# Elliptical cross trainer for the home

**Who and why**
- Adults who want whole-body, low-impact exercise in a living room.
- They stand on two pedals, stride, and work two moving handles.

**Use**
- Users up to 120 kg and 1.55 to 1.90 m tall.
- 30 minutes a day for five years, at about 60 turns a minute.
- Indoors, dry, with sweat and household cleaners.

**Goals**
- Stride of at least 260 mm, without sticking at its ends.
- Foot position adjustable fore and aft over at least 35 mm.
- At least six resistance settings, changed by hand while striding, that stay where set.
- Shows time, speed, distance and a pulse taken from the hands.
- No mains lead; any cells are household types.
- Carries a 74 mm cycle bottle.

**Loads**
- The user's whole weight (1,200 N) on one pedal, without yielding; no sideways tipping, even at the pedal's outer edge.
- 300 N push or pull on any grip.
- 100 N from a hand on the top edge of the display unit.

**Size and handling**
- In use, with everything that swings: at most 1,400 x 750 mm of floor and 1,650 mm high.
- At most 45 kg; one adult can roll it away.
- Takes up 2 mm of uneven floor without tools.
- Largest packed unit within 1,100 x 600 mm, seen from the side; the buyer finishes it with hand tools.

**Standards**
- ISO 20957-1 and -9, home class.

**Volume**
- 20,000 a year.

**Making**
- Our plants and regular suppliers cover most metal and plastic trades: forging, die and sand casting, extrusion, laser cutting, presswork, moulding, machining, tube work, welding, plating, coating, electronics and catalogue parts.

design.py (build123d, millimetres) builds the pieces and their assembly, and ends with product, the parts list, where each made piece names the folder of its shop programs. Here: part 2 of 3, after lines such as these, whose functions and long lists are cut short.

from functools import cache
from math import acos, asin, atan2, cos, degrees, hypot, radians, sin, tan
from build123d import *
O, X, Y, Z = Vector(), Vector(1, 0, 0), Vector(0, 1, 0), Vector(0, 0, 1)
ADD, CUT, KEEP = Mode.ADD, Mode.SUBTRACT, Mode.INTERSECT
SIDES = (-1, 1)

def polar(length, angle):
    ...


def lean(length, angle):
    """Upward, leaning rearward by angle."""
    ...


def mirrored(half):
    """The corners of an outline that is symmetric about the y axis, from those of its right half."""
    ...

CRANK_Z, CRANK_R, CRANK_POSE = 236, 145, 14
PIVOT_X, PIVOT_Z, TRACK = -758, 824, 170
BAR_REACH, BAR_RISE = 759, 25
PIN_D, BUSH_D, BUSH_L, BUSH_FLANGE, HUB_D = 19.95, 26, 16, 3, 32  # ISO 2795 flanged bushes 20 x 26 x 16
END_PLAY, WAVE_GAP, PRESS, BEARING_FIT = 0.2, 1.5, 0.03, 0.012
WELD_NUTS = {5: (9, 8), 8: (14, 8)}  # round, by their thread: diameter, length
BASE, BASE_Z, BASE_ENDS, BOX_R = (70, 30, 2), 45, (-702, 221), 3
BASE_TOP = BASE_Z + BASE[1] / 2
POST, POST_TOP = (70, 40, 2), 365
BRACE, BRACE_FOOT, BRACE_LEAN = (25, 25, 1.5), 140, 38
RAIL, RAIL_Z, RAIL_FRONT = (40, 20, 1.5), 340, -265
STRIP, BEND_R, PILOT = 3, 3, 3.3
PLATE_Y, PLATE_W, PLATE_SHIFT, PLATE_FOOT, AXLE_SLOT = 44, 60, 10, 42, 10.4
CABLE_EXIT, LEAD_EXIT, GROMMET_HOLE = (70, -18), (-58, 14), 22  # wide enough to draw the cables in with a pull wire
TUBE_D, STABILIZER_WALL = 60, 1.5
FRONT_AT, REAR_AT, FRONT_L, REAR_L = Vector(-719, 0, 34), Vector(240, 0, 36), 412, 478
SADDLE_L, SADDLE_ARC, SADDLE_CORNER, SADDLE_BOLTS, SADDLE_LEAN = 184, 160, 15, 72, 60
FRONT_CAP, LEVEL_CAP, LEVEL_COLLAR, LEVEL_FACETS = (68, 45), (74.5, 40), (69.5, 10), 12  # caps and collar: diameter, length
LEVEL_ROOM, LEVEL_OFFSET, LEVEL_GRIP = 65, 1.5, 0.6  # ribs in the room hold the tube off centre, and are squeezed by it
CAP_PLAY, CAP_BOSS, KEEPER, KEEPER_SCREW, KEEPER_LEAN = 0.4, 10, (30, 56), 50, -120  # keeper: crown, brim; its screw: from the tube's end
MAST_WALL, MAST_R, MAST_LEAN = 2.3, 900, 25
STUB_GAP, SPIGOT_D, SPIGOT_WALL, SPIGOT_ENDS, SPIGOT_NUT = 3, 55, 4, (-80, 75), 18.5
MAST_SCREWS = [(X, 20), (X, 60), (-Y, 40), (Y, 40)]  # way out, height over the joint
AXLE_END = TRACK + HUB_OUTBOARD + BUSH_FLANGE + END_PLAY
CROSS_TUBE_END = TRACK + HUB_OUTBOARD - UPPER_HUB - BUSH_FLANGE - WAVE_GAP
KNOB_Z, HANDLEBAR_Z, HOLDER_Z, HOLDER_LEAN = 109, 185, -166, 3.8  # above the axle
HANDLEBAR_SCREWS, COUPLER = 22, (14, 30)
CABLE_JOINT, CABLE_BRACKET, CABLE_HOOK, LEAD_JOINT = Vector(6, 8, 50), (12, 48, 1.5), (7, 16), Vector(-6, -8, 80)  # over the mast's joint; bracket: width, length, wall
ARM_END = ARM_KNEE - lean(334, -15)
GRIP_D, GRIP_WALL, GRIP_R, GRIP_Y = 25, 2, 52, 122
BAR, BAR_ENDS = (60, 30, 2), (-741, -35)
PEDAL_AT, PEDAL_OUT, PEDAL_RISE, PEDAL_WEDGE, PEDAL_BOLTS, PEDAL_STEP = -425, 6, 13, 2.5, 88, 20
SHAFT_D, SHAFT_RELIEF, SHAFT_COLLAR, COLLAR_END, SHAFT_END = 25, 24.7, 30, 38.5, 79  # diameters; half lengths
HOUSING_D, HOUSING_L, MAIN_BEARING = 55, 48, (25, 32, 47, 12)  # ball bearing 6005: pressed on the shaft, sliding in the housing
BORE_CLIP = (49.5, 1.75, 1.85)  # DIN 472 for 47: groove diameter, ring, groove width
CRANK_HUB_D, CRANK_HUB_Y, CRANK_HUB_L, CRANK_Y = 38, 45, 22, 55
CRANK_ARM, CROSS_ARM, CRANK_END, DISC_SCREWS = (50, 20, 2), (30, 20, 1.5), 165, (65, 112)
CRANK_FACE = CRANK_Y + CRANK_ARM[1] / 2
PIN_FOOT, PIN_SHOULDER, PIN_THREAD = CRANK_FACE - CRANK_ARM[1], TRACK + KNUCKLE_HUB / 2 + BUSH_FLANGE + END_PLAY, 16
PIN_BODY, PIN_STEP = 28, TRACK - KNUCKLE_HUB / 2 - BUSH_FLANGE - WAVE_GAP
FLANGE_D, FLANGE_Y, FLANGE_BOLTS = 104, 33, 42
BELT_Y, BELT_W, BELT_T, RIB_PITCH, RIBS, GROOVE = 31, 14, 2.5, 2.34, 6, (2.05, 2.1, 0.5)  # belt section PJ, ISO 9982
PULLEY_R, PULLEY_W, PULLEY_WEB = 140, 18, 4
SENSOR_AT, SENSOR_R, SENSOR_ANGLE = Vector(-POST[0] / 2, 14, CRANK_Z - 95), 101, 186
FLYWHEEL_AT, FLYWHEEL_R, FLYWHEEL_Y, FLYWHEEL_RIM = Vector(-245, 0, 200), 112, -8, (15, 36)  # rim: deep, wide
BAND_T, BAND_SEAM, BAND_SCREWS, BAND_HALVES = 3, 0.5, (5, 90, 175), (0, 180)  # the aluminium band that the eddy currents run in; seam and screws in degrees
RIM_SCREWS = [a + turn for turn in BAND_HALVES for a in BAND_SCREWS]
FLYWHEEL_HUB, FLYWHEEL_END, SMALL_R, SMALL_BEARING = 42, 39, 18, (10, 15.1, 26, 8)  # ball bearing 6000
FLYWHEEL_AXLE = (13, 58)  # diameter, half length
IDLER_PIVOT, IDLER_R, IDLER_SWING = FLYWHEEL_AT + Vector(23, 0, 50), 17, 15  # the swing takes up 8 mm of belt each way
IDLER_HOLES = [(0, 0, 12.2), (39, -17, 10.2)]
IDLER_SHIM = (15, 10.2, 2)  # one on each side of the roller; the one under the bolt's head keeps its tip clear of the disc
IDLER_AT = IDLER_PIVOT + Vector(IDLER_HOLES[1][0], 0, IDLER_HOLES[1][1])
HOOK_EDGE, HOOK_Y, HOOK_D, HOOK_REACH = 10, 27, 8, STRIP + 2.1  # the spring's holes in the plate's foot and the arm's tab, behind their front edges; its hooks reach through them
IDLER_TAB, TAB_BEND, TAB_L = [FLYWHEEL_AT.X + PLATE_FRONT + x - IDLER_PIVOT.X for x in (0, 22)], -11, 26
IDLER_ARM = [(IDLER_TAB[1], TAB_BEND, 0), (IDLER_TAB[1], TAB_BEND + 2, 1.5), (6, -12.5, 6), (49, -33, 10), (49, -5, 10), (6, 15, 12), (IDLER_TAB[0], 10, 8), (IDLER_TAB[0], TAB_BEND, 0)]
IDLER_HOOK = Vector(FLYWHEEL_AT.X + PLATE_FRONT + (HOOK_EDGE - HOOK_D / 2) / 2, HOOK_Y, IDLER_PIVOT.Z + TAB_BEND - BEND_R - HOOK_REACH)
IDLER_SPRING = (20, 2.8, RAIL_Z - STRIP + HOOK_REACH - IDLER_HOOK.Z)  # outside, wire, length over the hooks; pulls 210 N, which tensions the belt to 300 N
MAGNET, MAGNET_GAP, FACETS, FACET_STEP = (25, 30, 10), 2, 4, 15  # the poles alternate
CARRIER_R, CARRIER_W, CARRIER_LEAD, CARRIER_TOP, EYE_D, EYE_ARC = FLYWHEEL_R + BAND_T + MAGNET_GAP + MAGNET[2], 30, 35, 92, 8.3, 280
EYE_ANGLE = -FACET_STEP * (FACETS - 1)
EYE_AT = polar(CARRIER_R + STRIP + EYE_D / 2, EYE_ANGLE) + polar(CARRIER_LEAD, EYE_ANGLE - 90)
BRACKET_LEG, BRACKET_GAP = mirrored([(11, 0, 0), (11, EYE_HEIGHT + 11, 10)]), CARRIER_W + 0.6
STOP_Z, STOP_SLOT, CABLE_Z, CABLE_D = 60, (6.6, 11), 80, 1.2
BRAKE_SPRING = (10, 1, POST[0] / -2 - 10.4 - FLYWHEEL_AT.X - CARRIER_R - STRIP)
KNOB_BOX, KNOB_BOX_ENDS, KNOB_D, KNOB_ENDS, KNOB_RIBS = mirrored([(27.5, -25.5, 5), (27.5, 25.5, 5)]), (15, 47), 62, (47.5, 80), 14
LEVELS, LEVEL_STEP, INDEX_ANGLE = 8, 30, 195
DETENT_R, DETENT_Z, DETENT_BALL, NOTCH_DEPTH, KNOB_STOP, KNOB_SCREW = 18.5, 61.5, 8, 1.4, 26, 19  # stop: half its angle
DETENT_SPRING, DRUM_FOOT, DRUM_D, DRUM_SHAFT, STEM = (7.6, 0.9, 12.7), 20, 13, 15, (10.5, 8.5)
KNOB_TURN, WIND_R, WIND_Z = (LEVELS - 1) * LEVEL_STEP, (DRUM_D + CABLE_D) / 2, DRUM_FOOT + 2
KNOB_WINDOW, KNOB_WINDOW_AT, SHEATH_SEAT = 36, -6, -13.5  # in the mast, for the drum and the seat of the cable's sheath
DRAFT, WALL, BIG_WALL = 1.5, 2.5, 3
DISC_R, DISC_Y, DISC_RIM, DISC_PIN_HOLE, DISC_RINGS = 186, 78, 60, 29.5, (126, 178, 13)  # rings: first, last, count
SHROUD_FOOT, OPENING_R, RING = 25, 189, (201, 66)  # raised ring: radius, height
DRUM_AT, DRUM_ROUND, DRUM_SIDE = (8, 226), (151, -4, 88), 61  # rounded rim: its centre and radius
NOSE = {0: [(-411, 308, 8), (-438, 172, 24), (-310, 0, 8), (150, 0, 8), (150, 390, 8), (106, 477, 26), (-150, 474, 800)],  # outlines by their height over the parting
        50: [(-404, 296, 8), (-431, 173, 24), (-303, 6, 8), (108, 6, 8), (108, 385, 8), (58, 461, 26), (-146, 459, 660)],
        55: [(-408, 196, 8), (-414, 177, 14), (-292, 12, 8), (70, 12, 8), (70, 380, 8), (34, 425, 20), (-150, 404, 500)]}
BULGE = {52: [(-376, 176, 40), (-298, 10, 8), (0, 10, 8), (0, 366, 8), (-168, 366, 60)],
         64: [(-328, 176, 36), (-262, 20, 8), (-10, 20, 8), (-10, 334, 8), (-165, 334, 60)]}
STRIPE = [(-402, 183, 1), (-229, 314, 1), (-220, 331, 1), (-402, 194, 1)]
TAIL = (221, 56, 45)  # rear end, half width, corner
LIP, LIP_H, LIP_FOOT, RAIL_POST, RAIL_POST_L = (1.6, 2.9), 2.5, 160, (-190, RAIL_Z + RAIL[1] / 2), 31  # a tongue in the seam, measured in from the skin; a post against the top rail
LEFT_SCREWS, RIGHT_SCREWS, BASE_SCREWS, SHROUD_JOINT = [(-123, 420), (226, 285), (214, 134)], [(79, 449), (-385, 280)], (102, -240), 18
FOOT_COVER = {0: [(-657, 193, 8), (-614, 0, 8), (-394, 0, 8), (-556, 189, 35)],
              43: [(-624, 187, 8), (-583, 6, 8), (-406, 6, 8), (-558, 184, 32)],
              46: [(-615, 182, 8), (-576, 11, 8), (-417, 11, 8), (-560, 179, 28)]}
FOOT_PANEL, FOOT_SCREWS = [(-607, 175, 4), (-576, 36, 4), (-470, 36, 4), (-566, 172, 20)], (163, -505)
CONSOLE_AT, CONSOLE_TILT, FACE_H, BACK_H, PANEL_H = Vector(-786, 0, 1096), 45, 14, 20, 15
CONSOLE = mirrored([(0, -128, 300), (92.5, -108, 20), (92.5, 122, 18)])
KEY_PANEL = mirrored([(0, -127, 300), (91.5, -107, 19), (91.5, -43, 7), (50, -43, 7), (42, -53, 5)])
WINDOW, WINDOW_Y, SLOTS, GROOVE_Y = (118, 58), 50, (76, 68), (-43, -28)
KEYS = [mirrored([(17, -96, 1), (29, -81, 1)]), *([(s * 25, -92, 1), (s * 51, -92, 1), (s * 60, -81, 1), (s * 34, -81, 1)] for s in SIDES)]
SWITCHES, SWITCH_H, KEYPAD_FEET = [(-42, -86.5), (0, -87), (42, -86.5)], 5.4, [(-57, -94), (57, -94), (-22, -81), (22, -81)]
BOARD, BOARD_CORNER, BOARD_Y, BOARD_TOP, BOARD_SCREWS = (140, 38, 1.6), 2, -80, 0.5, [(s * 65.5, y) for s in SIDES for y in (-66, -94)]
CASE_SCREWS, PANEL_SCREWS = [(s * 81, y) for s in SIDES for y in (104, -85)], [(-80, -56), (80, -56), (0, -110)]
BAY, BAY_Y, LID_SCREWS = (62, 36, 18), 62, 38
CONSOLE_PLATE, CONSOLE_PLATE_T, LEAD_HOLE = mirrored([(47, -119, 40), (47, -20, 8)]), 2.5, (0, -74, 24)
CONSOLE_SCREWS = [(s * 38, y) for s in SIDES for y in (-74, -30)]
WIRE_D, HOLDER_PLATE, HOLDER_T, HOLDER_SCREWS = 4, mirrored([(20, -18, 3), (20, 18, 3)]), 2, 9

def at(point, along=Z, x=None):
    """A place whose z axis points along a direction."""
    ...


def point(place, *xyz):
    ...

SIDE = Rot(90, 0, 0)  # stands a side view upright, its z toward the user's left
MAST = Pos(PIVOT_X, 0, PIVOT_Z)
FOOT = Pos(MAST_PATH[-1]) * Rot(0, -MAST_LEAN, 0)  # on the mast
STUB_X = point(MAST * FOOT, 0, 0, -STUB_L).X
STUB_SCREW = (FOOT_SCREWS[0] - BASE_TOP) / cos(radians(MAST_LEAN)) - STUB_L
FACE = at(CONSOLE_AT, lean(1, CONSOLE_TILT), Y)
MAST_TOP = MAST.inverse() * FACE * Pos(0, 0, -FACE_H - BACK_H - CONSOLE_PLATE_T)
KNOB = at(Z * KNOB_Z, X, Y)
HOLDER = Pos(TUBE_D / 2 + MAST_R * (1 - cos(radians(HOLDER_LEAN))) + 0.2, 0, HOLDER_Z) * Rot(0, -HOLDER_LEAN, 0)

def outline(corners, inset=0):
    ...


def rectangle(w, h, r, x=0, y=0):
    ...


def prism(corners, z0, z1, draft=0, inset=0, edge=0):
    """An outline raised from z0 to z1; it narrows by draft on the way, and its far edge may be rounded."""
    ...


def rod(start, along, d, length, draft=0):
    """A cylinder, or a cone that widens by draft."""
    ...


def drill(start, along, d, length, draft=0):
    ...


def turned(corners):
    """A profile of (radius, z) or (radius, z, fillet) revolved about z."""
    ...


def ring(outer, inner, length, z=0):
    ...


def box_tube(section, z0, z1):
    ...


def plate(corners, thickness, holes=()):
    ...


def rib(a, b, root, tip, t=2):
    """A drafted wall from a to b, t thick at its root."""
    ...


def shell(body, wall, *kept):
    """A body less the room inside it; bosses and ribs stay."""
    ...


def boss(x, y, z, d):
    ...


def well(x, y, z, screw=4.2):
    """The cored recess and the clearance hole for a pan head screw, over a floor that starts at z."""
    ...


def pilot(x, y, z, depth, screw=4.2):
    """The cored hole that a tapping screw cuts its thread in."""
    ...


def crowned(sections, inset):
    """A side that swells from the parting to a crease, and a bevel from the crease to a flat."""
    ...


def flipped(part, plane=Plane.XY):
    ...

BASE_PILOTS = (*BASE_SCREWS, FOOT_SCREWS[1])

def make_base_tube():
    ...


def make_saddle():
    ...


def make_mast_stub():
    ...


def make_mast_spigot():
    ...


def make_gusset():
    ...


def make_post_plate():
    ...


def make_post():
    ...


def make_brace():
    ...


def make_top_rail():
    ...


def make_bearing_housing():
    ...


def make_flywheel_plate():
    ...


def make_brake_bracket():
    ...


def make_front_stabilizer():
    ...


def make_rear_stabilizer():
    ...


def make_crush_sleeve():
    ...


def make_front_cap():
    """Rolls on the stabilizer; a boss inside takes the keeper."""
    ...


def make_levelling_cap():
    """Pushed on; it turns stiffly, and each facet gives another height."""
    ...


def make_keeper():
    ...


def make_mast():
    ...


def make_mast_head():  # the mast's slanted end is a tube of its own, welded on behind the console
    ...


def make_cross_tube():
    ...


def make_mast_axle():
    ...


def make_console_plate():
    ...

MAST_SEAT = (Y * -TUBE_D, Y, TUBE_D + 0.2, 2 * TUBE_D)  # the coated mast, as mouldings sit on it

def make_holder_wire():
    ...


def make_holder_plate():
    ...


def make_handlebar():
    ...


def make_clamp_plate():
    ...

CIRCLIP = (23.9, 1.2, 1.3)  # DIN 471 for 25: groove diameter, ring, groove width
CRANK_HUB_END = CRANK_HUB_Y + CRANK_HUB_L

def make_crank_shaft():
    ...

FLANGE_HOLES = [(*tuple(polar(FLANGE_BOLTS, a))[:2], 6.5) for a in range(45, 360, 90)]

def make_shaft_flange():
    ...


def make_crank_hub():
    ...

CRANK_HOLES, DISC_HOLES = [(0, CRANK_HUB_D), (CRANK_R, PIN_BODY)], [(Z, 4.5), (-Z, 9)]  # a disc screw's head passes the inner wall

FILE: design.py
def arm_tube(section, x0, screws, holes=()):
    with BuildPart() as p:
        add(Plane.YZ * box_tube(section, x0, CRANK_END))
        for x, d in holes:
            drill((x, 0, -section[1]), Z, d, 2 * section[1])
        add([rod(X * x, way, d, section[1]) for x in screws for way, d in DISC_HOLES], mode=CUT)
    return p.part


def make_crank_arm():
    return arm_tube(CRANK_ARM, -CRANK_END, [s * r for s in SIDES for r in DISC_SCREWS], CRANK_HOLES)


def make_cross_arm():
    return arm_tube(CROSS_ARM, CRANK_ARM[0] / 2, DISC_SCREWS)


def make_crank_pin():
    end = PIN_SHOULDER + PIN_THREAD
    return turned([(0, PIN_FOOT), (PIN_BODY / 2, PIN_FOOT), (PIN_BODY / 2, PIN_STEP), (PIN_D / 2, PIN_STEP), (PIN_D / 2, PIN_SHOULDER - 1), (PIN_D / 2 - 0.5, PIN_SHOULDER),
                   (5, PIN_SHOULDER), (5, end - 1), (4, end), (0, end)])


DISC_BOSSES = [polar(r, a) for a in range(0, 360, 90) for r in DISC_SCREWS]


def disc_body(t):
    first, last, count = DISC_RINGS
    step, fall = (last - first) / count, 0.3
    rings = [(first + (k + a) * step, DISC_Y - k * fall - dip) for k in range(count) for a, dip in ((0, 0), (0.4, 1), (0.7, fall))]
    edge = DISC_Y - count * fall
    return turned([(0, DISC_Y - t), *([(first, DISC_Y - t)] if t else rings), (last + 2, edge - t), (DISC_R - 0.4 - t, edge - 2 - t / 2, 2 - t / 2), (DISC_R - t, DISC_RIM), (0, DISC_RIM)])


def make_disc():
    ribs = [Rot(0, 0, a) * rib((29, s * 28), (DISC_R, s * 28), DISC_Y, CRANK_FACE - 2) for a in range(0, 360, 90) for s in SIDES]
    with BuildPart() as p:
        add(shell(disc_body, BIG_WALL, *ribs, *(boss(b.X, b.Y, CRANK_FACE, 8.4) for b in DISC_BOSSES)))
        for b in DISC_BOSSES:
            pilot(b.X, b.Y, CRANK_FACE, DISC_Y - CRANK_FACE - 1.5)
        for x, d in ((0, 33), (CRANK_R, DISC_PIN_HOLE)):
            drill(X * x, Z, d, DISC_Y)
    return p.part


def grooves(r):
    """The corners of a ribbed belt's grooves in a rim of radius r, rising in z."""
    wide, deep, flat = GROOVE
    return [(r - dr, BELT_Y + (k - (RIBS - 1) / 2) * RIB_PITCH + dz) for k in range(RIBS) for dr, dz in ((0, -wide / 2), (deep, -flat / 2), (deep, flat / 2), (0, wide / 2))]


PULLEY_FACES = (BELT_Y - PULLEY_W / 2, BELT_Y + PULLEY_W / 2)
MAGNET_AT = polar(SENSOR_R, SENSOR_ANGLE)


def make_pulley():
    (low, high), web, inner = PULLEY_FACES, FLANGE_Y - PULLEY_WEB, PULLEY_R - 4.2
    with BuildPart() as p:
        add(turned([(SHAFT_COLLAR / 2 + 0.1, web), (inner, web), (inner + 0.3, low), (PULLEY_R, low), *grooves(PULLEY_R), (PULLEY_R, high), (inner + 0.3, high), (inner, FLANGE_Y), (SHAFT_COLLAR / 2 + 0.1, FLANGE_Y)]))
        add([rib(polar(FLANGE_D / 2 + 2, a), polar(inner + 1, a), web + 1, low + 1, 2.6) for a in range(SENSOR_ANGLE % 45 + 22, 360, 45)])
        add(rod(MAGNET_AT + Z * (low + 2), Z, 17, web - low - 1, 1))
        drill(MAGNET_AT + Z * (low + 2), Z, 12.1, web - low - 2)
        for x, y, d in FLANGE_HOLES:
            drill((x, y), Z, d, high)
    return p.part


def flywheel_profile(stock=0):
    """Rim, web and hub; with stock, as cast."""
    (deep, wide), hub, end, y = FLYWHEEL_RIM, FLYWHEEL_HUB / 2, FLYWHEEL_END + stock, FLYWHEEL_Y
    r, side = FLYWHEEL_R + stock, wide / 2
    crown = [(r + stock / 2, y)] if stock else []
    return [(hub, -end), (hub + 1, y - 4, 6), (FLYWHEEL_R - deep, y - 4, 6), (FLYWHEEL_R - deep + 1, y - side), (r, y - side), *crown,
            (r, y + side), (FLYWHEEL_R - deep + 1, y + side), (FLYWHEEL_R - deep, y + 4, 6), (hub + 1, y + 4, 6), (hub, PULLEY_FACES[0])]


FLYWHEEL_BORE = 18


def make_flywheel():
    end, seat, floor = FLYWHEEL_END, (SMALL_BEARING[2] - BEARING_FIT) / 2, FLYWHEEL_END - SMALL_BEARING[3]
    bore = [(seat, end), (seat, floor), (FLYWHEEL_BORE / 2, floor)]
    with BuildPart() as p:
        add(turned([*flywheel_profile(), (SMALL_R, PULLEY_FACES[0]), *grooves(SMALL_R), (SMALL_R, end), *bore, *((r, -z) for r, z in bore[::-1])]))
        for a in RIM_SCREWS:
            drill(polar(FLYWHEEL_R, a) + Z * FLYWHEEL_Y, polar(-1, a), 3, 9)
            drill(polar(FLYWHEEL_R, a) + Z * FLYWHEEL_Y, polar(-1, a), 2.5, 11)
    return p.part


def make_brake_band():
    r = FLYWHEEL_R + BAND_T
    with BuildPart() as p:
        with BuildSketch(Plane.XZ.rotated((0, 0, BAND_SEAM / 2))), Locations((r - BAND_T / 2, 0)):
            Rectangle(BAND_T, FLYWHEEL_RIM[1])
        revolve(axis=Axis.Z, revolution_arc=180 - BAND_SEAM)
        with Locations(*(at(polar(r, a), polar(1, a)) for a in BAND_SCREWS)):
            CounterSinkHole(1.6, 3.5, BAND_T + 1, 90)
    return p.part


def make_flywheel_axle():
    (d, end), shoulder = FLYWHEEL_AXLE, FLYWHEEL_END - SMALL_BEARING[3]
    half = [(d / 2, shoulder), (5, shoulder), (5, end - 1), (4, end), (0, end)]
    return turned(half + [(r, -z) for r, z in half[::-1]])


def make_idler_arm():
    low, high = TAB_BEND - BEND_R - STRIP, TAB_BEND - BEND_R
    tab = [(TAB_BEND + 1, 0, 0), (TAB_BEND + 1, STRIP, 0), (high, STRIP, BEND_R), (high, TAB_L, 0), (low, TAB_L, 0), (low, 0, BEND_R + STRIP)]
    with BuildPart() as p:
        add(plate(IDLER_ARM, STRIP, IDLER_HOLES))
        add(Plane.YZ * prism(tab, *IDLER_TAB))
        drill((IDLER_TAB[0] + HOOK_EDGE, low, PLATE_Y - HOOK_Y), Y, HOOK_D, STRIP)
    return p.part


def make_idler_roller():
    return ring(2 * IDLER_R, SMALL_BEARING[2] - BEARING_FIT, 2 * SMALL_BEARING[3])

def coil(outer, wire, length):
    return ring(outer, outer - 2 * wire, length)


def make_idler_spring():
    outer, wire, length = IDLER_SPRING
    r = (outer - wire) / 2
    with BuildPart() as p:
        add(Pos(0, 0, 1.5 * r) * coil(outer, wire, length - 3 * r))
        with Locations(*(Pos(0, 0, z) * SIDE for z in (r, length - r))):  # the hooks are drawn shut, and up to the middle of their wire
            Torus(r, wire / 2 - 0.1)
        add(rod(O, Z, 2 * outer, length), mode=KEEP)
    return p.part

# Brake
def make_brake_carrier():
    with BuildPart() as p:
        with BuildSketch():
            knees = lambda r: [(*tuple(polar(r / cos(radians(FACET_STEP / 2)), -FACET_STEP * (k + 0.5)))[:2], BEND_R + r - CARRIER_R) for k in range(FACETS - 1)]
            ends = lambda r: [(r, CARRIER_TOP, 0), *knees(r), (*tuple(polar(r, EYE_ANGLE) + polar(CARRIER_LEAD, EYE_ANGLE - 90))[:2], 0)]
            add(outline(ends(CARRIER_R) + ends(CARRIER_R + STRIP)[::-1]))
        extrude(amount=CARRIER_W / 2, both=True)
        with BuildPart(mode=Mode.PRIVATE) as eye:
            with BuildSketch(Plane.XZ), Locations((EYE_D / 2 + STRIP / 2, 0)):
                Rectangle(STRIP, CARRIER_W)
            revolve(axis=Axis.Z, revolution_arc=EYE_ARC)
        add(Pos(EYE_AT) * Rot(0, 0, EYE_ANGLE + 180) * eye.part)
        add(Plane.YZ * prism(rectangle(sum(STOP_SLOT), STOP_SLOT[0], 3.2, STOP_Z + STOP_SLOT[1] / 2 - 1), CARRIER_R, CARRIER_R + STRIP), mode=CUT)
        drill((CARRIER_R, CABLE_Z), X, 3, STRIP)
    return p.part


def make_brake_spring():
    return coil(*BRAKE_SPRING)


def make_detent_spring():
    return coil(*DETENT_SPRING)


DRUM_FLANGE = KNOB_BOX_ENDS[1] - WALL
DRUM_SEAT, DRUM_BORE = (Z * DRUM_FLANGE, Z, DRUM_SHAFT + 0.3, 11.5, -0.5), (Z * DRUM_FOOT, Z, 5, KNOB_ENDS[0] - DRUM_FOOT, -0.5)


def arc_wall(z0, z1, start, angle):
    """A drafted wall on the detent's circle, from its root at z0; it spans an angle from start."""
    thin = 1.3 - abs(z1 - z0) * tan(radians(0.7))
    with BuildPart() as p:
        revolve(Plane.XZ * outline([(DETENT_R + x, z, 0) for x, z, _ in mirrored([(1.3, z0, 0), (thin, z1, 0)])]), Axis.Z, angle)
    return Rot(0, 0, start) * p.part


def make_knob_housing():
    low, top = KNOB_BOX_ENDS
    channel_section = [(WIND_R + x, SHEATH_SEAT + y, 0) for x, y, _ in mirrored([(2.6, 0, 0), (2.6, -5, 0), (4.6, -5, 0), (4.6, 2.4, 0)])]
    with BuildPart() as p:
        add(shell(lambda t: prism(KNOB_BOX, low, top - t, 1, t, 3 - t), WALL, boss(0, KNOB_SCREW, 20, 8.4)))
        add([rod((0, 0, top + 9), -Z, DRUM_SHAFT + 5, 10, 1), rod((0, -DETENT_R, DETENT_Z + 0.5), -Z, DETENT_BALL + 3.6, DETENT_Z - top + 1, 0.5),
             arc_wall(top - 1, DETENT_Z + 0.5, -90 - KNOB_STOP, 2 * KNOB_STOP)])
        drill(*MAST_SEAT)
        add(prism(channel_section, DRUM_FLANGE, low + 1, 0.6))  # the sheath's ferrule bears on its web, the wire passes a slit
        add(prism(rectangle(CABLE_D + 0.4, 6, 0, WIND_R, SHEATH_SEAT + 1), low, WIND_Z + 1), mode=CUT)
        drill(*DRUM_SEAT)
        pilot(0, KNOB_SCREW, 20, top - 22)
        drill((0, -DETENT_R, top - 1), Z, DETENT_BALL + 0.1, 30, 0.5)
    return p.part


def stem(play=0):
    """Round with two flats, so that knob and drum turn as one."""
    with BuildSketch() as sketch:
        Circle(STEM[0] / 2 + play)
        Rectangle(STEM[1] + 2 * play, 20, mode=KEEP)
    return Pos(0, 0, KNOB_ENDS[0]) * sketch.face()


def make_knob():
    (low, top), r, track = KNOB_ENDS, KNOB_D / 2, DETENT_Z + DETENT_BALL / 2 - NOTCH_DEPTH
    with BuildPart() as p:
        add(shell(lambda t: turned([(0, low), (r + 0.8 - t, low), (r - t, top - t, 3 - t), (0, top - t)]), WALL))
        with PolarLocations(r + 0.4, KNOB_RIBS):
            add(rod(Z * low, Z, 4.8, top - low - 5, -1.2))
        add(arc_wall(top - 1, track - 7, 0, 360) - Rot(0, 0, -90 - KNOB_STOP - KNOB_TURN) * Solid.make_cylinder(r, track, angle=KNOB_TURN + 2 * KNOB_STOP))  # notched track and stop
        extrude(stem(), top - low - 1, taper=-0.55)
        pilot(0, 0, low, top - low - WALL)
        add(ring(KNOB_D - 6, KNOB_D - 8, 1, top - 0.5), mode=CUT)
        for k in range(LEVELS):
            drill(polar(DETENT_R - 2, -90 - k * LEVEL_STEP) + Z * DETENT_Z, polar(1, -90 - k * LEVEL_STEP), DETENT_BALL, 4)
            add(Rot(0, 0, INDEX_ANGLE - k * LEVEL_STEP) * prism(rectangle(8 - k / 2, 2, 0, 21 + k / 4), top - 0.5, top), mode=CUT)
    return p.part


def make_cable_drum():
    with BuildPart() as p:
        add([rod(Z * DRUM_FOOT, Z, DRUM_D, DRUM_FLANGE - DRUM_FOOT, 0.6), rod(Z * DRUM_FLANGE, -Z, 20, WALL), rod(Z * DRUM_FLANGE, Z, DRUM_SHAFT, 13, -0.5)])
        drill(*DRUM_BORE)
        extrude(stem(0.05), 15, taper=-0.55, mode=CUT)
        add([prism(rectangle(w, 3.4, 0, 0, y), DRUM_FOOT, DRUM_FOOT + 3) for w, y in ((3.2, 3.5), (CABLE_D + 0.2, 6))], mode=CUT)  # the cable's nipple lies here, under the washer
    return p.part


# Shrouds
BASE_WINDOW = (rectangle(1400, BASE[1] + 2, 0.2, 0, BASE_Z), 0, BASE[0] / 2, 1)


def on_floor(t):
    split(bisect_by=Plane((0, SHROUD_FOOT + t), z_dir=Y - Z * tan(radians(DRAFT))))


def saddle_room(seat):
    return rod((seat.X, seat.Z), Z, TUBE_D + 2 * STRIP + 4, 90, DRAFT)


@cache
def shroud_body(t):
    (middle, low, round_r), (ring_r, ring_y), (end, half, corner) = DRUM_ROUND, RING, TAIL
    with BuildPart() as p:
        with BuildSketch(Plane.XZ):
            with Locations((middle, low)):
                Circle(round_r - t)
            Rectangle(2 * middle, 200)
            Rectangle(300, DRUM_SIDE - t, align=Align.MIN, mode=KEEP)
        add(Pos(DRUM_AT) * revolve(axis=Axis.Z, mode=Mode.PRIVATE))
        add(crowned(NOSE, t))
        loft([Pos(0, 0, z - t) * outline(corners, t / 3) for z, corners in BULGE.items()], ruled=True)
        add(Pos(0, CRANK_Z) * turned([(0, 35), (ring_r + 15.5 - t, 35), (ring_r + 15 - t, 50 - t / 2), (ring_r - t / 2, ring_y - t), (0, ring_y - t)]))
        tail = Plane.XZ.offset(-SHROUD_FOOT) * outline([(60, 0, 0), (end - t, 0, 0), (end - t - 3, half - t, corner - t), (60, half - t, 0)])
        extrude(tail, 110, dir=polar(1, 103))
        on_floor(t)
    return p.part


def seam(outer, inner, z0, z1):
    """A band along the top and the back of the parting, between two depths under the skin."""
    middle, low, round_r = DRUM_ROUND
    with BuildSketch(Plane.XY.offset(z0)) as band:
        add([outline(NOSE[0], outer), Pos(DRUM_AT) * Circle(middle + round_r - outer, mode=Mode.PRIVATE)])
        add([outline(NOSE[0], inner), Pos(DRUM_AT) * Circle(middle + round_r - inner, mode=Mode.PRIVATE)], mode=CUT)
        add(outline(rectangle(1000, 1000, 0, 0, LIP_FOOT + 500)), mode=KEEP)
    return Solid.extrude(band.face(), Z * (z1 - z0))


def shroud(wells, posts):
    seats = [*((x, z, -SHROUD_JOINT) for x, z in wells), *((x, BASE_Z, BASE[0] / 2) for x in BASE_SCREWS)]
    with BuildPart() as p:
        add(shell(shroud_body, BIG_WALL, *(boss(*s, 12.5) for s in seats), *(boss(x, z, SHROUD_JOINT, 8.4) for x, z in posts), boss(*RAIL_POST, RAIL[0] / 2, 11)))
        drill((*RAIL_POST, RAIL[0] / 2), Z, 7, RAIL_POST_L, -0.5)
        add([rod((x, z, -SHROUD_JOINT), Z, 12.5, SHROUD_JOINT, 0.5) for x, z in wells])
        drill((0, CRANK_Z, DRUM_SIDE), Z, 2 * OPENING_R, 10)
        add([prism(*BASE_WINDOW), saddle_room(REAR_AT), prism(STRIPE, max(NOSE) - 1, max(NOSE))], mode=CUT)
        for seat in seats:
            well(*seat)
        for x, z in posts:
            inside = shroud_body(BIG_WALL).find_intersection_points(Axis((x, z, 1), Z))[-1][0].Z
            pilot(x, z, SHROUD_JOINT, inside - SHROUD_JOINT - 1)
    return p.part


def make_left_shroud():
    with BuildPart() as p:
        add(shroud(LEFT_SCREWS, RIGHT_SCREWS))
        add(seam(*LIP, -LIP_H, 0))
    return p.part


def make_right_shroud():
    with BuildPart() as p:
        add(shroud(RIGHT_SCREWS, LEFT_SCREWS))
        add(seam(LIP[0] - 0.2, LIP[1] + 1.3, 0, LIP_H + 0.2), mode=CUT)
    return flipped(p.part)


FOOT_SEATS = [(point(MAST * FOOT, Z * STUB_SCREW).X, FOOT_SCREWS[0], TUBE_D / 2), (FOOT_SCREWS[1], BASE_Z, BASE[0] / 2)]
STUB_WINDOW = (Vector(STUB_X, BASE_TOP) + polar(125, 90 + MAST_LEAN), polar(1, 90 + MAST_LEAN), TUBE_D + 0.6, 200)


@cache
def foot_cover_body(t):
    with BuildPart() as p:
        add(crowned(FOOT_COVER, t))
        on_floor(t)
    return p.part


@cache
def make_left_foot_cover():
    with BuildPart() as p:
        add(shell(foot_cover_body, BIG_WALL, *(boss(*s, 12.5) for s in FOOT_SEATS)))
        add([prism(*BASE_WINDOW), rod(*STUB_WINDOW), prism(FOOT_PANEL, max(FOOT_COVER) - 0.8, max(FOOT_COVER))], mode=CUT)
        for seat in FOOT_SEATS:
            well(*seat)
    return p.part


def make_right_foot_cover():
    return flipped(make_left_foot_cover())


# Console
@cache
def face_body(t):
    (low, high) = GROOVE_Y
    with BuildPart() as p:
        add(prism(CONSOLE, -FACE_H, -t, DRAFT, t, 3 - t))
        add(Plane.YZ * prism([(low - 0.3 - t, 0, 0), (low - t, -6 - t, 1 + t), (low + 5 + t / 2, -6 - t, 2 + t), (high + 2 * t, 0, 0)], -100, 100), mode=CUT)  # shelf for a tablet
    return p.part


def make_console_face():
    with BuildPart() as p:
        add(shell(face_body, WALL, *(boss(x, y, -FACE_H, 6.4) for x, y in CASE_SCREWS)))
        add([prism(rectangle(*WINDOW, 0.5, 0, WINDOW_Y), -WALL, 0), prism(rectangle(BOARD[0] + 4, BOARD[1] + 4, 2, 0, BOARD_Y), -WALL, 0)], mode=CUT)
        add([prism(rectangle(6, 22, 2.9, s * SLOTS[0], SLOTS[1]), -1, 0) for s in SIDES], mode=CUT)
        for s in SIDES:  # ribs that locate the display
            add([rib((s * 64.2, WINDOW_Y - 20), (s * 64.2, WINDOW_Y + 20), -2, -5, 1.6), rib((-40, WINDOW_Y + s * 34.2), (40, WINDOW_Y + s * 34.2), -2, -5, 1.6)])
        for x, y in CASE_SCREWS:
            pilot(x, y, -FACE_H, FACE_H - 2, 2.9)
        for x, y in PANEL_SCREWS:
            drill((x, y, -WALL), Z, 3.3, WALL)
    return p.part


LID_BOSSES = [(s * LID_SCREWS, BAY_Y) for s in SIDES]
BAY_HOLE = (BAY[0] / 2 - 4, BAY_Y, 5)


def make_console_back():
    bay = lambda t: prism(rectangle(BAY[0] + 1, BAY[1] + 1, 2, 0, BAY_Y), BACK_H, BACK_H - BAY[2] - t, 1, -t)
    with BuildPart() as p:
        add(shell(lambda t: prism(CONSOLE, 0, BACK_H - t, 3, t, 8 - t), WALL, bay(2), *(boss(x, y, 0, 9.5) for x, y in CASE_SCREWS),
                  *(boss(x, y, BACK_H - 11.5, 10) for x, y in CONSOLE_SCREWS), *(boss(x, y, BACK_H - 10.5, 6.4) for x, y in LID_BOSSES)))
        add(bay(0), mode=CUT)
        for x, y in CASE_SCREWS:
            well(x, y, 0, 2.9)
        for x, y, d, depth in [*((*c, 5, 9.5) for c in CONSOLE_SCREWS), *((*c, 2.3, 8.5) for c in LID_BOSSES), (*LEAD_HOLE, WALL), (*BAY_HOLE, BACK_H)]:
            drill((x, y, BACK_H), -Z, d, depth)
    return p.part


def make_battery_lid():
    with BuildPart() as p:
        add(prism(rectangle(2 * LID_SCREWS + 12, BAY[1] + 8, 5), 0, 2, DRAFT, edge=1))
        add([prism(rectangle(1.4, BAY[1] - 2, 0, s * 15), 0, -2.3) for s in SIDES])  # keep the cells in
        for s in SIDES:
            drill(X * s * LID_SCREWS, Z, 3.3, 2)
    return p.part


def make_key_panel():
    posts = [*((x, y, 0) for x, y in PANEL_SCREWS), *((x, y, BOARD_TOP) for x, y in BOARD_SCREWS)]
    with BuildPart() as p:
        add(shell(lambda t: prism(KEY_PANEL, 0, PANEL_H - t, 3, t, 3.5 - t), WALL, *(boss(*c, 6.4) for c in posts)))
        add([prism(key, PANEL_H - WALL, PANEL_H, inset=-0.3) for key in KEYS], mode=CUT)
        add([prism(rectangle(22, 2.4, 1.1, s * 68, -51), PANEL_H - 0.6, PANEL_H) for s in SIDES], mode=CUT)
        add(prism(rectangle(172, 1, 0, 0, -60), PANEL_H - 0.5, PANEL_H), mode=CUT)
        for c in posts:
            pilot(*c, PANEL_H - 2 - c[2], 2.9)
    return p.part


def make_keypad():
    top = PANEL_H - WALL
    with BuildPart() as p:
        add(prism(rectangle(123, 20, 2, 0, -88), top - 1.5, top))
        add([prism(key, top, PANEL_H + 1.2, 2) for key in KEYS])
        for spots, foot in ((KEYPAD_FEET, BOARD_TOP), (SWITCHES, BOARD_TOP + SWITCH_H)):
            add([rod((x, y, foot), Z, 4, top - 1 - foot, 1) for x, y in spots])
    return p.part


def make_board():
    return plate(rectangle(*BOARD[:2], BOARD_CORNER), BOARD[2], [(x, y - BOARD_Y, 3.2) for x, y in BOARD_SCREWS])


# Standard parts
HEADS = {"pan": (1.9, 0.75), "button": (1.75, 0.55), "cap": (1.6, 1), "sleeve": (2, 0.55), "carriage": (2.5, 0.55), "adjuster": (1.7, 2)}  # diameter and height, in shanks
FLATS, NECKS = {6: 10, 8: 13, 10: 16}, {"carriage": 5, "sleeve": 4}


def screw(d, length, head="pan", pointed=False):
    tip = (0.4, 0.8 * d) if pointed else (d / 2 - 0.5, 0.5)
    with BuildPart() as p:
        add(turned([(0, -length), (tip[0], -length), (d / 2, tip[1] - length), (d / 2, 0), (0, 0)]))
        if head == "hex":
            with BuildSketch():
                RegularPolygon(FLATS[d] / 2, 6, major_radius=False)
            extrude(amount=0.66 * d)
        else:
            r, h = HEADS[head][0] * d / 2, HEADS[head][1] * d
            add(turned([(0, 0), (r, 0), (r, h, 0.5 if h >= d else 0.7 * h), (0, h)]))
        if head in ("button", "cap"):
            with BuildSketch(Plane.XY.offset(h)):
                RegularPolygon(0.32 * d, 6, major_radius=False)
            extrude(amount=-h / 2, mode=CUT)
        if head in NECKS:
            add(prism(rectangle(d, d, 0.8), -NECKS[head], 0))
        if head == "sleeve":
            drill(Z * -length, Z, 6, 16)
        if head == "adjuster":
            drill(Z * -length, Z, 2.2, length + h)
            drill(Z * 3, Z, 5.6, h)
    return p.part


def tapping(d, length):
    return screw(d, length, pointed=True)


def nut(d, height, top=0, blind=False, flange=0):
    with BuildPart() as p:
        with BuildSketch():
            RegularPolygon(FLATS[d] / 2, 6, major_radius=False)
        extrude(amount=height)
        if top:
            add(turned([(0, height), (0.76 * d, height), (0.76 * d, height + top, 0.7 * d if blind else 1), (0, height + top)]))
        if flange:
            add(rod(O, Z, flange, 1.5))
        drill(O, Z, d, height + (3.2 if blind else top))
    return p.part


def bush(bore, outside, length, flange, t):
    return turned([(bore / 2, t - length), (outside / 2, t - length), (outside / 2, 0), (flange / 2, 0), (flange / 2, t), (bore / 2, t)])


def weld_nut(d):
    return ring(WELD_NUTS[d][0], d, WELD_NUTS[d][1])


def wave_washer(outer=28, t=0.3):
    """Bowed, at its fitted height."""
    r = (outer / 2) ** 2 / (2 * (WAVE_GAP - t))
    return ring(outer, PIN_D + 0.35, WAVE_GAP + 2, -1) & Pos(0, 0, r + t) * SIDE * ring(2 * (r + t), 2 * r, 2 * outer, -outer)


def grommet():
    r, t = GROMMET_HOLE / 2, BASE[2] / 2
    return turned([(r - 3, 3.5), (r + 2, 3.5), (r + 2, t), (r, t), (r, -t), (r + 1, -t), (r - 1, -3.5), (r - 3, -3.5)])


def curved_washer(r):
    with BuildPart() as p:
        add(ring(20, 8.4, 4, r - 2))
        drill(Y * -20, Y, 2 * r, 40)
    return p.part


def inner_ring(bore, race, outside, width):
    return ring(race, bore, width)


def outer_ring(bore, race, outside, width):
    lip = outside / 2 - 2
    return turned([(race / 2 + 0.1, 0.3), (lip, 0.3), (lip, 0), (outside / 2, 0), (outside / 2, width), (lip, width), (lip, width - 0.3), (race / 2 + 0.1, width - 0.3)])


def circlip(outer, groove, t, gap):
    with BuildPart() as p:
        add(ring(outer, groove, t))
        add(prism(rectangle(outer, gap, 0, outer / 2), 0, t), mode=CUT)
    return p.part


def belt():
    """Round the pulley, under the idler and round the flywheel's hub."""
    with BuildPart() as p:
        for t, mode in ((BELT_T, ADD), (0, CUT)):
            wheels = [(Vector(0, CRANK_Z), PULLEY_R + t), (Vector(IDLER_AT.X, IDLER_AT.Z), t - IDLER_R - BELT_T), (Vector(FLYWHEEL_AT.X, FLYWHEEL_AT.Z), SMALL_R + t)]
            with BuildSketch():
                with BuildLine():
                    runs = []
                    for (a, ra), (b, rb) in zip(wheels, wheels[1:] + wheels[:1]):
                        out = degrees(atan2((b - a).Y, (b - a).X) - acos((ra - rb) / (b - a).length))
                        runs.append(Line(a + polar(ra, out), b + polar(rb, out)))
                    for a, b in zip(runs, runs[1:] + runs[:1]):
                        TangentArc(a @ 1, b @ 0, tangent=a % 1)
                make_face()
            extrude(amount=BELT_W / 2, both=True, mode=mode)
    return p.part

def cable_bracket():
    """Both sheaths bear on its ends; the upper wire's nipple is hooked to the lower wire between them."""
    w, length, t = CABLE_BRACKET
    with BuildPart() as p:
        add(prism(rectangle(w, w, 0), -t, length + t))
        add(prism(rectangle(w, CABLE_HOOK[0] + 0.4, 0, (w - CABLE_HOOK[0]) / 2 - 0.2), 0, length), mode=CUT)
        drill(Z * -t, Z, 2, length + 2 * t)
    return p.part


def reed_switch():
    with BuildPart() as p:
        add([prism(rectangle(10, 24, 1), 0, 8), prism(rectangle(10, 20, 1, 0, 18), 0, 2)])
        drill(Y * 22, Z, 4.5, 2)
    return p.part

def display():
    with BuildPart() as p:
        add([prism(rectangle(WINDOW[0] + 8, WINDOW[1] + 8, 1), -5, 0), prism(rectangle(WINDOW[0] - 0.6, WINDOW[1] - 0.6, 0.5), 0, 2)])
    return p.part


def cell_holder():
    with BuildPart() as p:
        add(prism(rectangle(58, 32, 1), 0, 13))
        for s in SIDES:
            drill((-25.15, s * 7.6, 8.4), X, 14.6, 50.3)
            add(prism(rectangle(50.3, 14.6, 0, 0, s * 7.6), 8.4, 13), mode=CUT)
    return p.part


def cell():
    return turned([(0, 0), (7.15, 0), (7.15, 49.1), (2.5, 49.1), (2.5, 50.3), (0, 50.3)])


def linkage(side):
    """The places of crank, swing arm and pedal bar on one side."""
    throw = lean(side * CRANK_R, CRANK_POSE)
    pin, pivot = Z * CRANK_Z + throw, Vector(PIVOT_X, 0, PIVOT_Z)
    span, arm, bar = pin - pivot, ARM_END.length, hypot(BAR_REACH, BAR_RISE)
    swing = degrees(atan2(span.X, -span.Z) - acos((span.length**2 + arm**2 - bar**2) / (2 * span.length * arm)))
    arm_place = Pos(pivot + Y * side * TRACK) * Rot(0, degrees(atan2(ARM_END.X, -ARM_END.Z)) - swing, 0)
    reach = point(arm_place, ARM_END) - pin
    bar_place = Pos(pin + Y * side * TRACK) * Rot(0, degrees(atan2(reach.Z, -reach.X) - atan2(BAR_RISE, BAR_REACH)), 0)
    return at(Z * CRANK_Z, Y * side, throw), arm_place, bar_place


if __name__ == "__main__":
    cranks, arms, bars = zip(*map(linkage, SIDES))
    drive, foot = cranks[1], MAST * FOOT
    knees = [bar * Pos(-BAR_REACH, 0, BAR_RISE) for bar in bars]
    saddles = [Pos(FRONT_AT) * Rot(0, SADDLE_LEAN, 0), Pos(REAR_AT) * Rot(0, -SADDLE_LEAN, 0)]
    feet = [saddle * Pos(0, s * SADDLE_BOLTS, 0) for saddle in saddles for s in SIDES]
    wheel, idler, brake = at(FLYWHEEL_AT, Y, X), at(IDLER_AT, Y, X), Pos(FLYWHEEL_AT + Y * FLYWHEEL_Y) * SIDE
    eye, knob, holder = point(brake, EYE_AT), MAST * KNOB, MAST * HOLDER
    grip = MAST * Pos(-TUBE_D / 2 - 1 - GRIP_D / 2, 0, HANDLEBAR_Z)
    clamp = grip * at(X * -GRIP_D / 2, -X, -Y)
    back = FACE * Pos(0, 0, -FACE_H) * Rot(0, 180, 0)
    bay = back * Pos(0, BAY_Y, BACK_H - BAY[2])
    mast_screws = [foot * at(Z * z, way, Z.cross(way)) for way, z in MAST_SCREWS]
    pedals = [bar * Pos(PEDAL_AT, s * PEDAL_OUT, BAR[1] / 2 + PEDAL_RISE) * Rot(0, -PEDAL_WEDGE, 0) for s, bar in zip(SIDES, bars)]
    pedal_bolts = [bar * Pos(PEDAL_AT + s * PEDAL_BOLTS, 0, 0) for bar in bars for s in SIDES]
    covers = [arm * at(O, X * -s, Y * -s) for s, arm in zip(SIDES, arms)]
    stop = Vector(-POST[0] / 2, FLYWHEEL_Y, FLYWHEEL_AT.Z + STOP_Z)
    sensor = at(SENSOR_AT, -X, -Y)
    coupler, connector = foot * Pos(CABLE_JOINT), foot * Pos(LEAD_JOINT)
    plate_face, ear_face, over = PLATE_Y + STRIP, BAR[0] / 2 + STRIP, Rot(180, 0, 0)
    adjuster, brake_pin = Vector(POST[0] / 2, FLYWHEEL_Y, FLYWHEEL_AT.Z + CABLE_Z), at(eye - Y * (BRACKET_GAP / 2 + STRIP), Y, X)
    big_bush, wave, spring_washer, flange_nut = bush(20, BUSH_D, BUSH_L, HUB_D, BUSH_FLANGE), wave_washer(), ring(14.8, 8.1, 2), nut(10, 10, flange=22)
    lock_nut, washer, cover_screw, case_screw, tube_screw = nut(8, 6.8, 2.4), ring(16, 8.4, 1.6), tapping(4.2, 16), tapping(2.9, 9.5), tapping(4.2, 9.5)
    clip_at = BRACKET_GAP + 2 * STRIP + 0.6

    def copies(piece, places):
        return [place * piece for place in places]

    def outward(places, y, x=0, z=0):
        """On the left and the right body: places that look away from the middle."""
        return [place * at((x, s * y, z), Y * s, X) for s, place in zip(SIDES, places)]

    def across(places, y, x=0, z=0):
        """On each body: two places that look away from its own middle."""
        return [place * at((x, s * y, z), Y * s, X) for place in places for s in SIDES]

    tube_ends = [*across([Pos(FRONT_AT)], FRONT_L / 2), *across([Pos(REAR_AT)], REAR_L / 2)]
    keepers = [end * Pos(0, 0, CAP_PLAY - CAP_BOSS) * over for end in tube_ends[:2]]

    assembly = Compound(children=[
        Pos(0, 0, BASE_Z) * make_base_tube(),  # Base tube-1
        *copies(make_saddle(), saddles),  # Saddle
        foot * make_mast_stub(),  # Mast stub-1
        foot * make_mast_spigot(),  # Mast spigot-1
        *copies(make_gusset(), [Pos(STUB_X, (s * (TUBE_D + STRIP) + STRIP) / 2, BASE_TOP) * SIDE for s in SIDES]),  # Gusset
        Pos(0, 0, BASE_TOP) * make_post_plate(),  # Post plate-1
        Pos() * make_post(),  # Post-1
        Pos(BRACE_FOOT, 0, BASE_TOP) * Rot(0, -BRACE_LEAN, 0) * make_brace(),  # Brace-1
        at((RAIL_FRONT, 0, RAIL_Z + RAIL[1] / 2), X, Y) * make_top_rail(),  # Top rail-1
        at(Z * CRANK_Z, Y) * make_bearing_housing(),  # Bearing housing-1
        *copies(make_flywheel_plate(), [at(FLYWHEEL_AT + Y * s * plate_face, Y * -s, X) for s in SIDES]),  # Flywheel plate
        Pos(eye.X, eye.Y, BASE_TOP) * make_brake_bracket(),  # Brake bracket-1
        *copies(nut(6, 5.2), [at(stop, -X), at(adjuster, X)]),  # Weld nut
        *copies(weld_nut(8), [m * Pos(0, 0, SPIGOT_NUT) for m in mast_screws]),  # Spigot nut
        *copies(grommet(), [Pos(*xy, BASE_TOP - BASE[2] / 2) for xy in (CABLE_EXIT, LEAD_EXIT)]),  # Grommet
        saddles[0] * make_front_stabilizer(),  # Front stabilizer-1
        saddles[1] * make_rear_stabilizer(),  # Rear stabilizer-1
        *copies(make_crush_sleeve(), feet),  # Crush sleeve
        *copies(make_front_cap(), [end * Pos(0, 0, CAP_PLAY + BIG_WALL - FRONT_CAP[1]) for end in tube_ends[:2]]),  # Front cap
        *copies(make_levelling_cap(), [end * Pos(-LEVEL_OFFSET, 0, BIG_WALL - LEVEL_CAP[1]) for end in tube_ends[2:]]),  # Levelling cap
        *copies(make_keeper(), keepers),  # Keeper
        *copies(tapping(4.2, 13), [k * Pos(0, 0, BIG_WALL) for k in keepers]),  # Keeper screw
        *copies(tube_screw, [at(point(end, Z * -KEEPER_SCREW) + lean(TUBE_D / 2, KEEPER_LEAN), lean(1, KEEPER_LEAN)) for end in tube_ends[:2]]),  # Cap screw
        *copies(screw(8, 75, "carriage"), [f * Pos(0, 0, -TUBE_D / 2) * over for f in feet]),  # Carriage bolt
        *copies(curved_washer(TUBE_D / 2 + STRIP), feet),  # Saddle washer
        *copies(spring_washer, [f * Pos(0, 0, TUBE_D / 2 + STRIP + 2) for f in feet]),  # Saddle lock washer
        *copies(nut(8, 6.4, 9.6, True), [f * Pos(0, 0, TUBE_D / 2 + STRIP + 4) for f in feet]),  # Dome nut

        *copies(circlip(BORE_CLIP[0], 43, BORE_CLIP[1], 8), [c * Pos(0, 0, HOUSING_L / 2 - MAIN_BEARING[3] - BORE_CLIP[1]) for c in cranks]),  # Housing clip
        *copies(outer_ring(*MAIN_BEARING), [c * Pos(0, 0, HOUSING_L / 2 - MAIN_BEARING[3]) for c in cranks]),  # Crank bearing outer
        *copies(inner_ring(*MAIN_BEARING), [c * Pos(0, 0, HOUSING_L / 2 - MAIN_BEARING[3]) for c in cranks]),  # Crank bearing inner
        drive * make_crank_shaft(),  # Crank shaft-1
        drive * Pos(0, 0, FLANGE_Y) * make_shaft_flange(),  # Shaft flange-1
        cranks[0] * Pos(0, 0, HOUSING_L / 2 + 0.05) * circlip(30, *CIRCLIP[:2], 3),  # Circlip-1
        drive * make_pulley(),  # Pulley-1
        drive * Pos(MAGNET_AT + Z * (FLANGE_Y - PULLEY_WEB - 5)) * rod(O, Z, 12, 5),  # Sensor magnet-1
        *copies(ring(12, 6.4, 1.6), [drive * Pos(x, y, FLANGE_Y - PULLEY_WEB) * over for x, y, _ in FLANGE_HOLES]),  # Pulley washer
        *copies(screw(6, 20, "hex"), [drive * Pos(x, y, FLANGE_Y - PULLEY_WEB - 1.6) * over for x, y, _ in FLANGE_HOLES]),  # Pulley bolt
        *copies(nut(6, 5.2, 1.8), [drive * Pos(x, y, FLANGE_Y + STRIP) for x, y, _ in FLANGE_HOLES]),  # Pulley nut
        *copies(make_crank_hub(), [c * Pos(0, 0, CRANK_HUB_Y) for c in cranks]),  # Crank hub
        *copies(make_crank_arm(), [c * Pos(0, 0, CRANK_Y) for c in cranks]),  # Crank arm
        *copies(make_cross_arm(), [c * Pos(0, 0, CRANK_Y) * Rot(0, 0, s * 90) for c in cranks for s in SIDES]),  # Cross arm
        *copies(make_crank_pin(), [c * Pos(CRANK_R, 0, 0) for c in cranks]),  # Crank pin
        *copies(make_disc(), cranks),  # Disc
        *copies(tapping(4.2, 13), [c * Pos(b + Z * (CRANK_FACE - (CRANK_ARM if abs(b.X) > 1 else CROSS_ARM)[2])) * over for c in cranks for b in DISC_BOSSES]),  # Disc screw
        *copies(flange_nut, [c * Pos(0, 0, CRANK_HUB_END) for c in cranks]),  # Crank nut
        *copies(wave, [c * Pos(CRANK_R, 0, PIN_STEP) for c in cranks]),  # Wave washer
        *copies(ring(32, 10.5, 2), [c * Pos(CRANK_R, 0, PIN_SHOULDER) for c in cranks]),  # Pin washer
        *copies(nut(10, 8.4, 3), [c * Pos(CRANK_R, 0, PIN_SHOULDER + 2) for c in cranks]),  # Pin nut

        wheel * make_flywheel(),  # Flywheel-1
        *copies(make_brake_band(), [wheel * Pos(0, 0, FLYWHEEL_Y) * Rot(0, 0, a) for a in BAND_HALVES]),  # Brake band
        *copies(turned([(0, -10), (1.5, -10), (1.5, -1.86), (3.36, 0), (0, 0)]), [wheel * at(polar(FLYWHEEL_R + BAND_T - 0.14, a) + Z * FLYWHEEL_Y, polar(1, a)) for a in RIM_SCREWS]),  # Band screw
        wheel * make_flywheel_axle(),  # Flywheel axle-1
        *copies(outer_ring(*SMALL_BEARING), across([Pos(FLYWHEEL_AT)], FLYWHEEL_END - SMALL_BEARING[3]) + across([Pos(IDLER_AT + Y * BELT_Y)], 0)),  # Small bearing outer
        *copies(inner_ring(*SMALL_BEARING), across([Pos(FLYWHEEL_AT)], FLYWHEEL_END - SMALL_BEARING[3]) + across([Pos(IDLER_AT + Y * BELT_Y)], 0)),  # Small bearing inner
        *copies(nut(10, 5), across([Pos(FLYWHEEL_AT)], FLYWHEEL_END)),  # Thin nut
        *copies(flange_nut, across([Pos(FLYWHEEL_AT)], plate_face)),  # Axle nut
        Pos(Y * BELT_Y) * SIDE * belt(),  # Belt-1
        Pos(IDLER_PIVOT + Y * PLATE_Y) * SIDE * make_idler_arm(),  # Idler arm-1
        at(IDLER_PIVOT + Y * plate_face, Y) * screw(8, 20, "button"),  # Idler pivot-1
        at(IDLER_PIVOT + Y * PLATE_Y, -Y) * ring(12, 8.2, 3.2),  # Idler sleeve-1
        at(IDLER_PIVOT + Y * (PLATE_Y - 3.2), -Y) * ring(24, 8.4, 2),  # Idler washer-1
        at(IDLER_PIVOT + Y * (PLATE_Y - 5.2), -Y) * lock_nut,  # Idler pivot nut-1
        idler * Pos(0, 0, BELT_Y - SMALL_BEARING[3]) * make_idler_roller(),  # Idler roller-1
        *copies(ring(*IDLER_SHIM), across([Pos(IDLER_AT + Y * BELT_Y)], SMALL_BEARING[3])),  # Idler shim
        idler * Pos(0, 0, BELT_Y - SMALL_BEARING[3] - IDLER_SHIM[2]) * over * screw(10, 35, "cap"),  # Idler bolt-1
        idler * Pos(0, 0, PLATE_Y) * nut(10, 8.4, 3),  # Idler nut-1
        Pos(IDLER_HOOK) * make_idler_spring(),  # Idler spring-1

        brake * make_brake_carrier(),  # Brake carrier-1
        *copies(Box(MAGNET[2], *MAGNET[:2]), [brake * Rot(0, 0, -k * FACET_STEP) * Pos(CARRIER_R - MAGNET[2] / 2, 0, 0) for k in range(FACETS)]),  # Brake magnet
        brake_pin * (turned([(0, -2), (6, -2), (6, 0), (4, 0), (4, 40), (0, 40)]) - ring(9, 6, 0.75, clip_at)),  # Brake pivot-1
        brake_pin * Pos(0, 0, clip_at) * Rot(0, 0, 90) * circlip(12, 6, 0.7, 5.3),  # Brake clip-1
        at(point(brake, CARRIER_R, CABLE_Z), -X) * ring(6, CABLE_D, 7),  # Cable nipple-1
        at(adjuster + X * 20, X) * screw(6, 30, "adjuster"),  # Cable adjuster-1
        at(point(brake, CARRIER_R, STOP_Z), -X) * screw(6, 90, "hex"),  # Stop screw-1
        *copies(nut(6, 5.2), [at(stop - X * 5.2, -X), at(adjuster + X * 5.2, X)]),  # Jam nut
        at(point(brake, CARRIER_R + STRIP, STOP_Z), X) * make_brake_spring(),  # Brake spring-1
        sensor * reed_switch(),  # Reed switch-1
        sensor * Pos(0, 22, 2) * tube_screw,  # Sensor screw-1
        coupler * cable_bracket(),  # Cable bracket-1
        coupler * ring(CABLE_HOOK[0], CABLE_D, CABLE_HOOK[1], 3),  # Cable hook-1
        connector * prism(rectangle(6, 8, 0.5), -12, 12),  # Sensor plug-1

        SIDE * make_left_shroud(),  # Left shroud-1
        SIDE * make_right_shroud(),  # Right shroud-1
        SIDE * make_left_foot_cover(),  # Left foot cover-1
        SIDE * make_right_foot_cover(),  # Right foot cover-1
        *copies(cover_screw, [at((x, s * (WALL - SHROUD_JOINT), z), Y * s) for s, row in zip(SIDES, (LEFT_SCREWS, RIGHT_SCREWS)) for x, z in row]),  # Shroud screw
        *copies(tube_screw, [at((x, s * (BASE[0] / 2 + WALL), BASE_Z), Y * s) for s in SIDES for x in BASE_PILOTS]),  # Frame screw
        *copies(screw(4, 10), across([foot], TUBE_D / 2 + WALL, z=STUB_SCREW)),  # Stub screw

        MAST * make_mast(),  # Mast-1
        MAST * make_mast_head(),  # Mast head-1
        MAST * SIDE * make_cross_tube(),  # Cross tube-1
        MAST * SIDE * make_mast_axle(),  # Mast axle-1
        MAST * MAST_TOP * make_console_plate(),  # Console plate-1
        *copies(ring(COUPLER[0], 8, COUPLER[1]), [clamp * Pos(0, s * HANDLEBAR_SCREWS, -COUPLER[1]) for s in SIDES]),  # Threaded sleeve
        *copies(curved_washer(TUBE_D / 2), mast_screws),  # Mast washer
        *copies(spring_washer, [m * Pos(0, 0, TUBE_D / 2 + 2) for m in mast_screws]),  # Mast lock washer
        *copies(screw(8, 16, "button"), [m * Pos(0, 0, TUBE_D / 2 + 4) for m in mast_screws]),  # Mast screw
        *copies(wave, across([MAST], CROSS_TUBE_END)),  # Wave washer
        *copies(ring(32, 8.4, 2), across([MAST], AXLE_END)),  # Axle washer
        *copies(spring_washer, across([MAST], AXLE_END + 2)),  # Axle lock washer
        *copies(screw(8, 16, "hex"), across([MAST], AXLE_END + 4)),  # Axle screw
        *copies(weld_nut(5), [holder * at(Z * s * HOLDER_SCREWS, -X) for s in SIDES]),  # Holder nut
        holder * make_holder_wire(),  # Holder wire-1
        holder * at(O, X, Y) * make_holder_plate(),  # Holder plate-1
        *copies(screw(5, 12), [holder * at((HOLDER_T, 0, s * HOLDER_SCREWS), X) for s in SIDES]),  # Holder screw

        knob * make_knob_housing(),  # Knob housing-1
        knob * make_knob(),  # Knob-1
        knob * make_cable_drum(),  # Cable drum-1

        knob * Pos(0, 0, DRUM_FOOT - 1) * ring(20, 4.3, 1),  # Drum washer-1
        knob * Pos(0, 0, DRUM_FOOT - 1) * over * tapping(4.2, 38),  # Drum screw-1

        knob * Pos(0, -DETENT_R, KNOB_BOX_ENDS[1] - 1) * make_detent_spring(),  # Detent spring-1
        knob * Pos(0, -DETENT_R, DETENT_Z) * Sphere(DETENT_BALL / 2),  # Detent ball-1
        knob * Pos(0, KNOB_SCREW, -TUBE_D / 2) * over * tapping(4.2, 70),  # Knob screw-1

        grip * at(X * (GRIP_D / 2 - 3), X) * ring(8.2, 5, 8),  # Cable bush-1
        grip * make_handlebar(),  # Handlebar-1
        clamp * make_clamp_plate(),  # Clamp plate-1
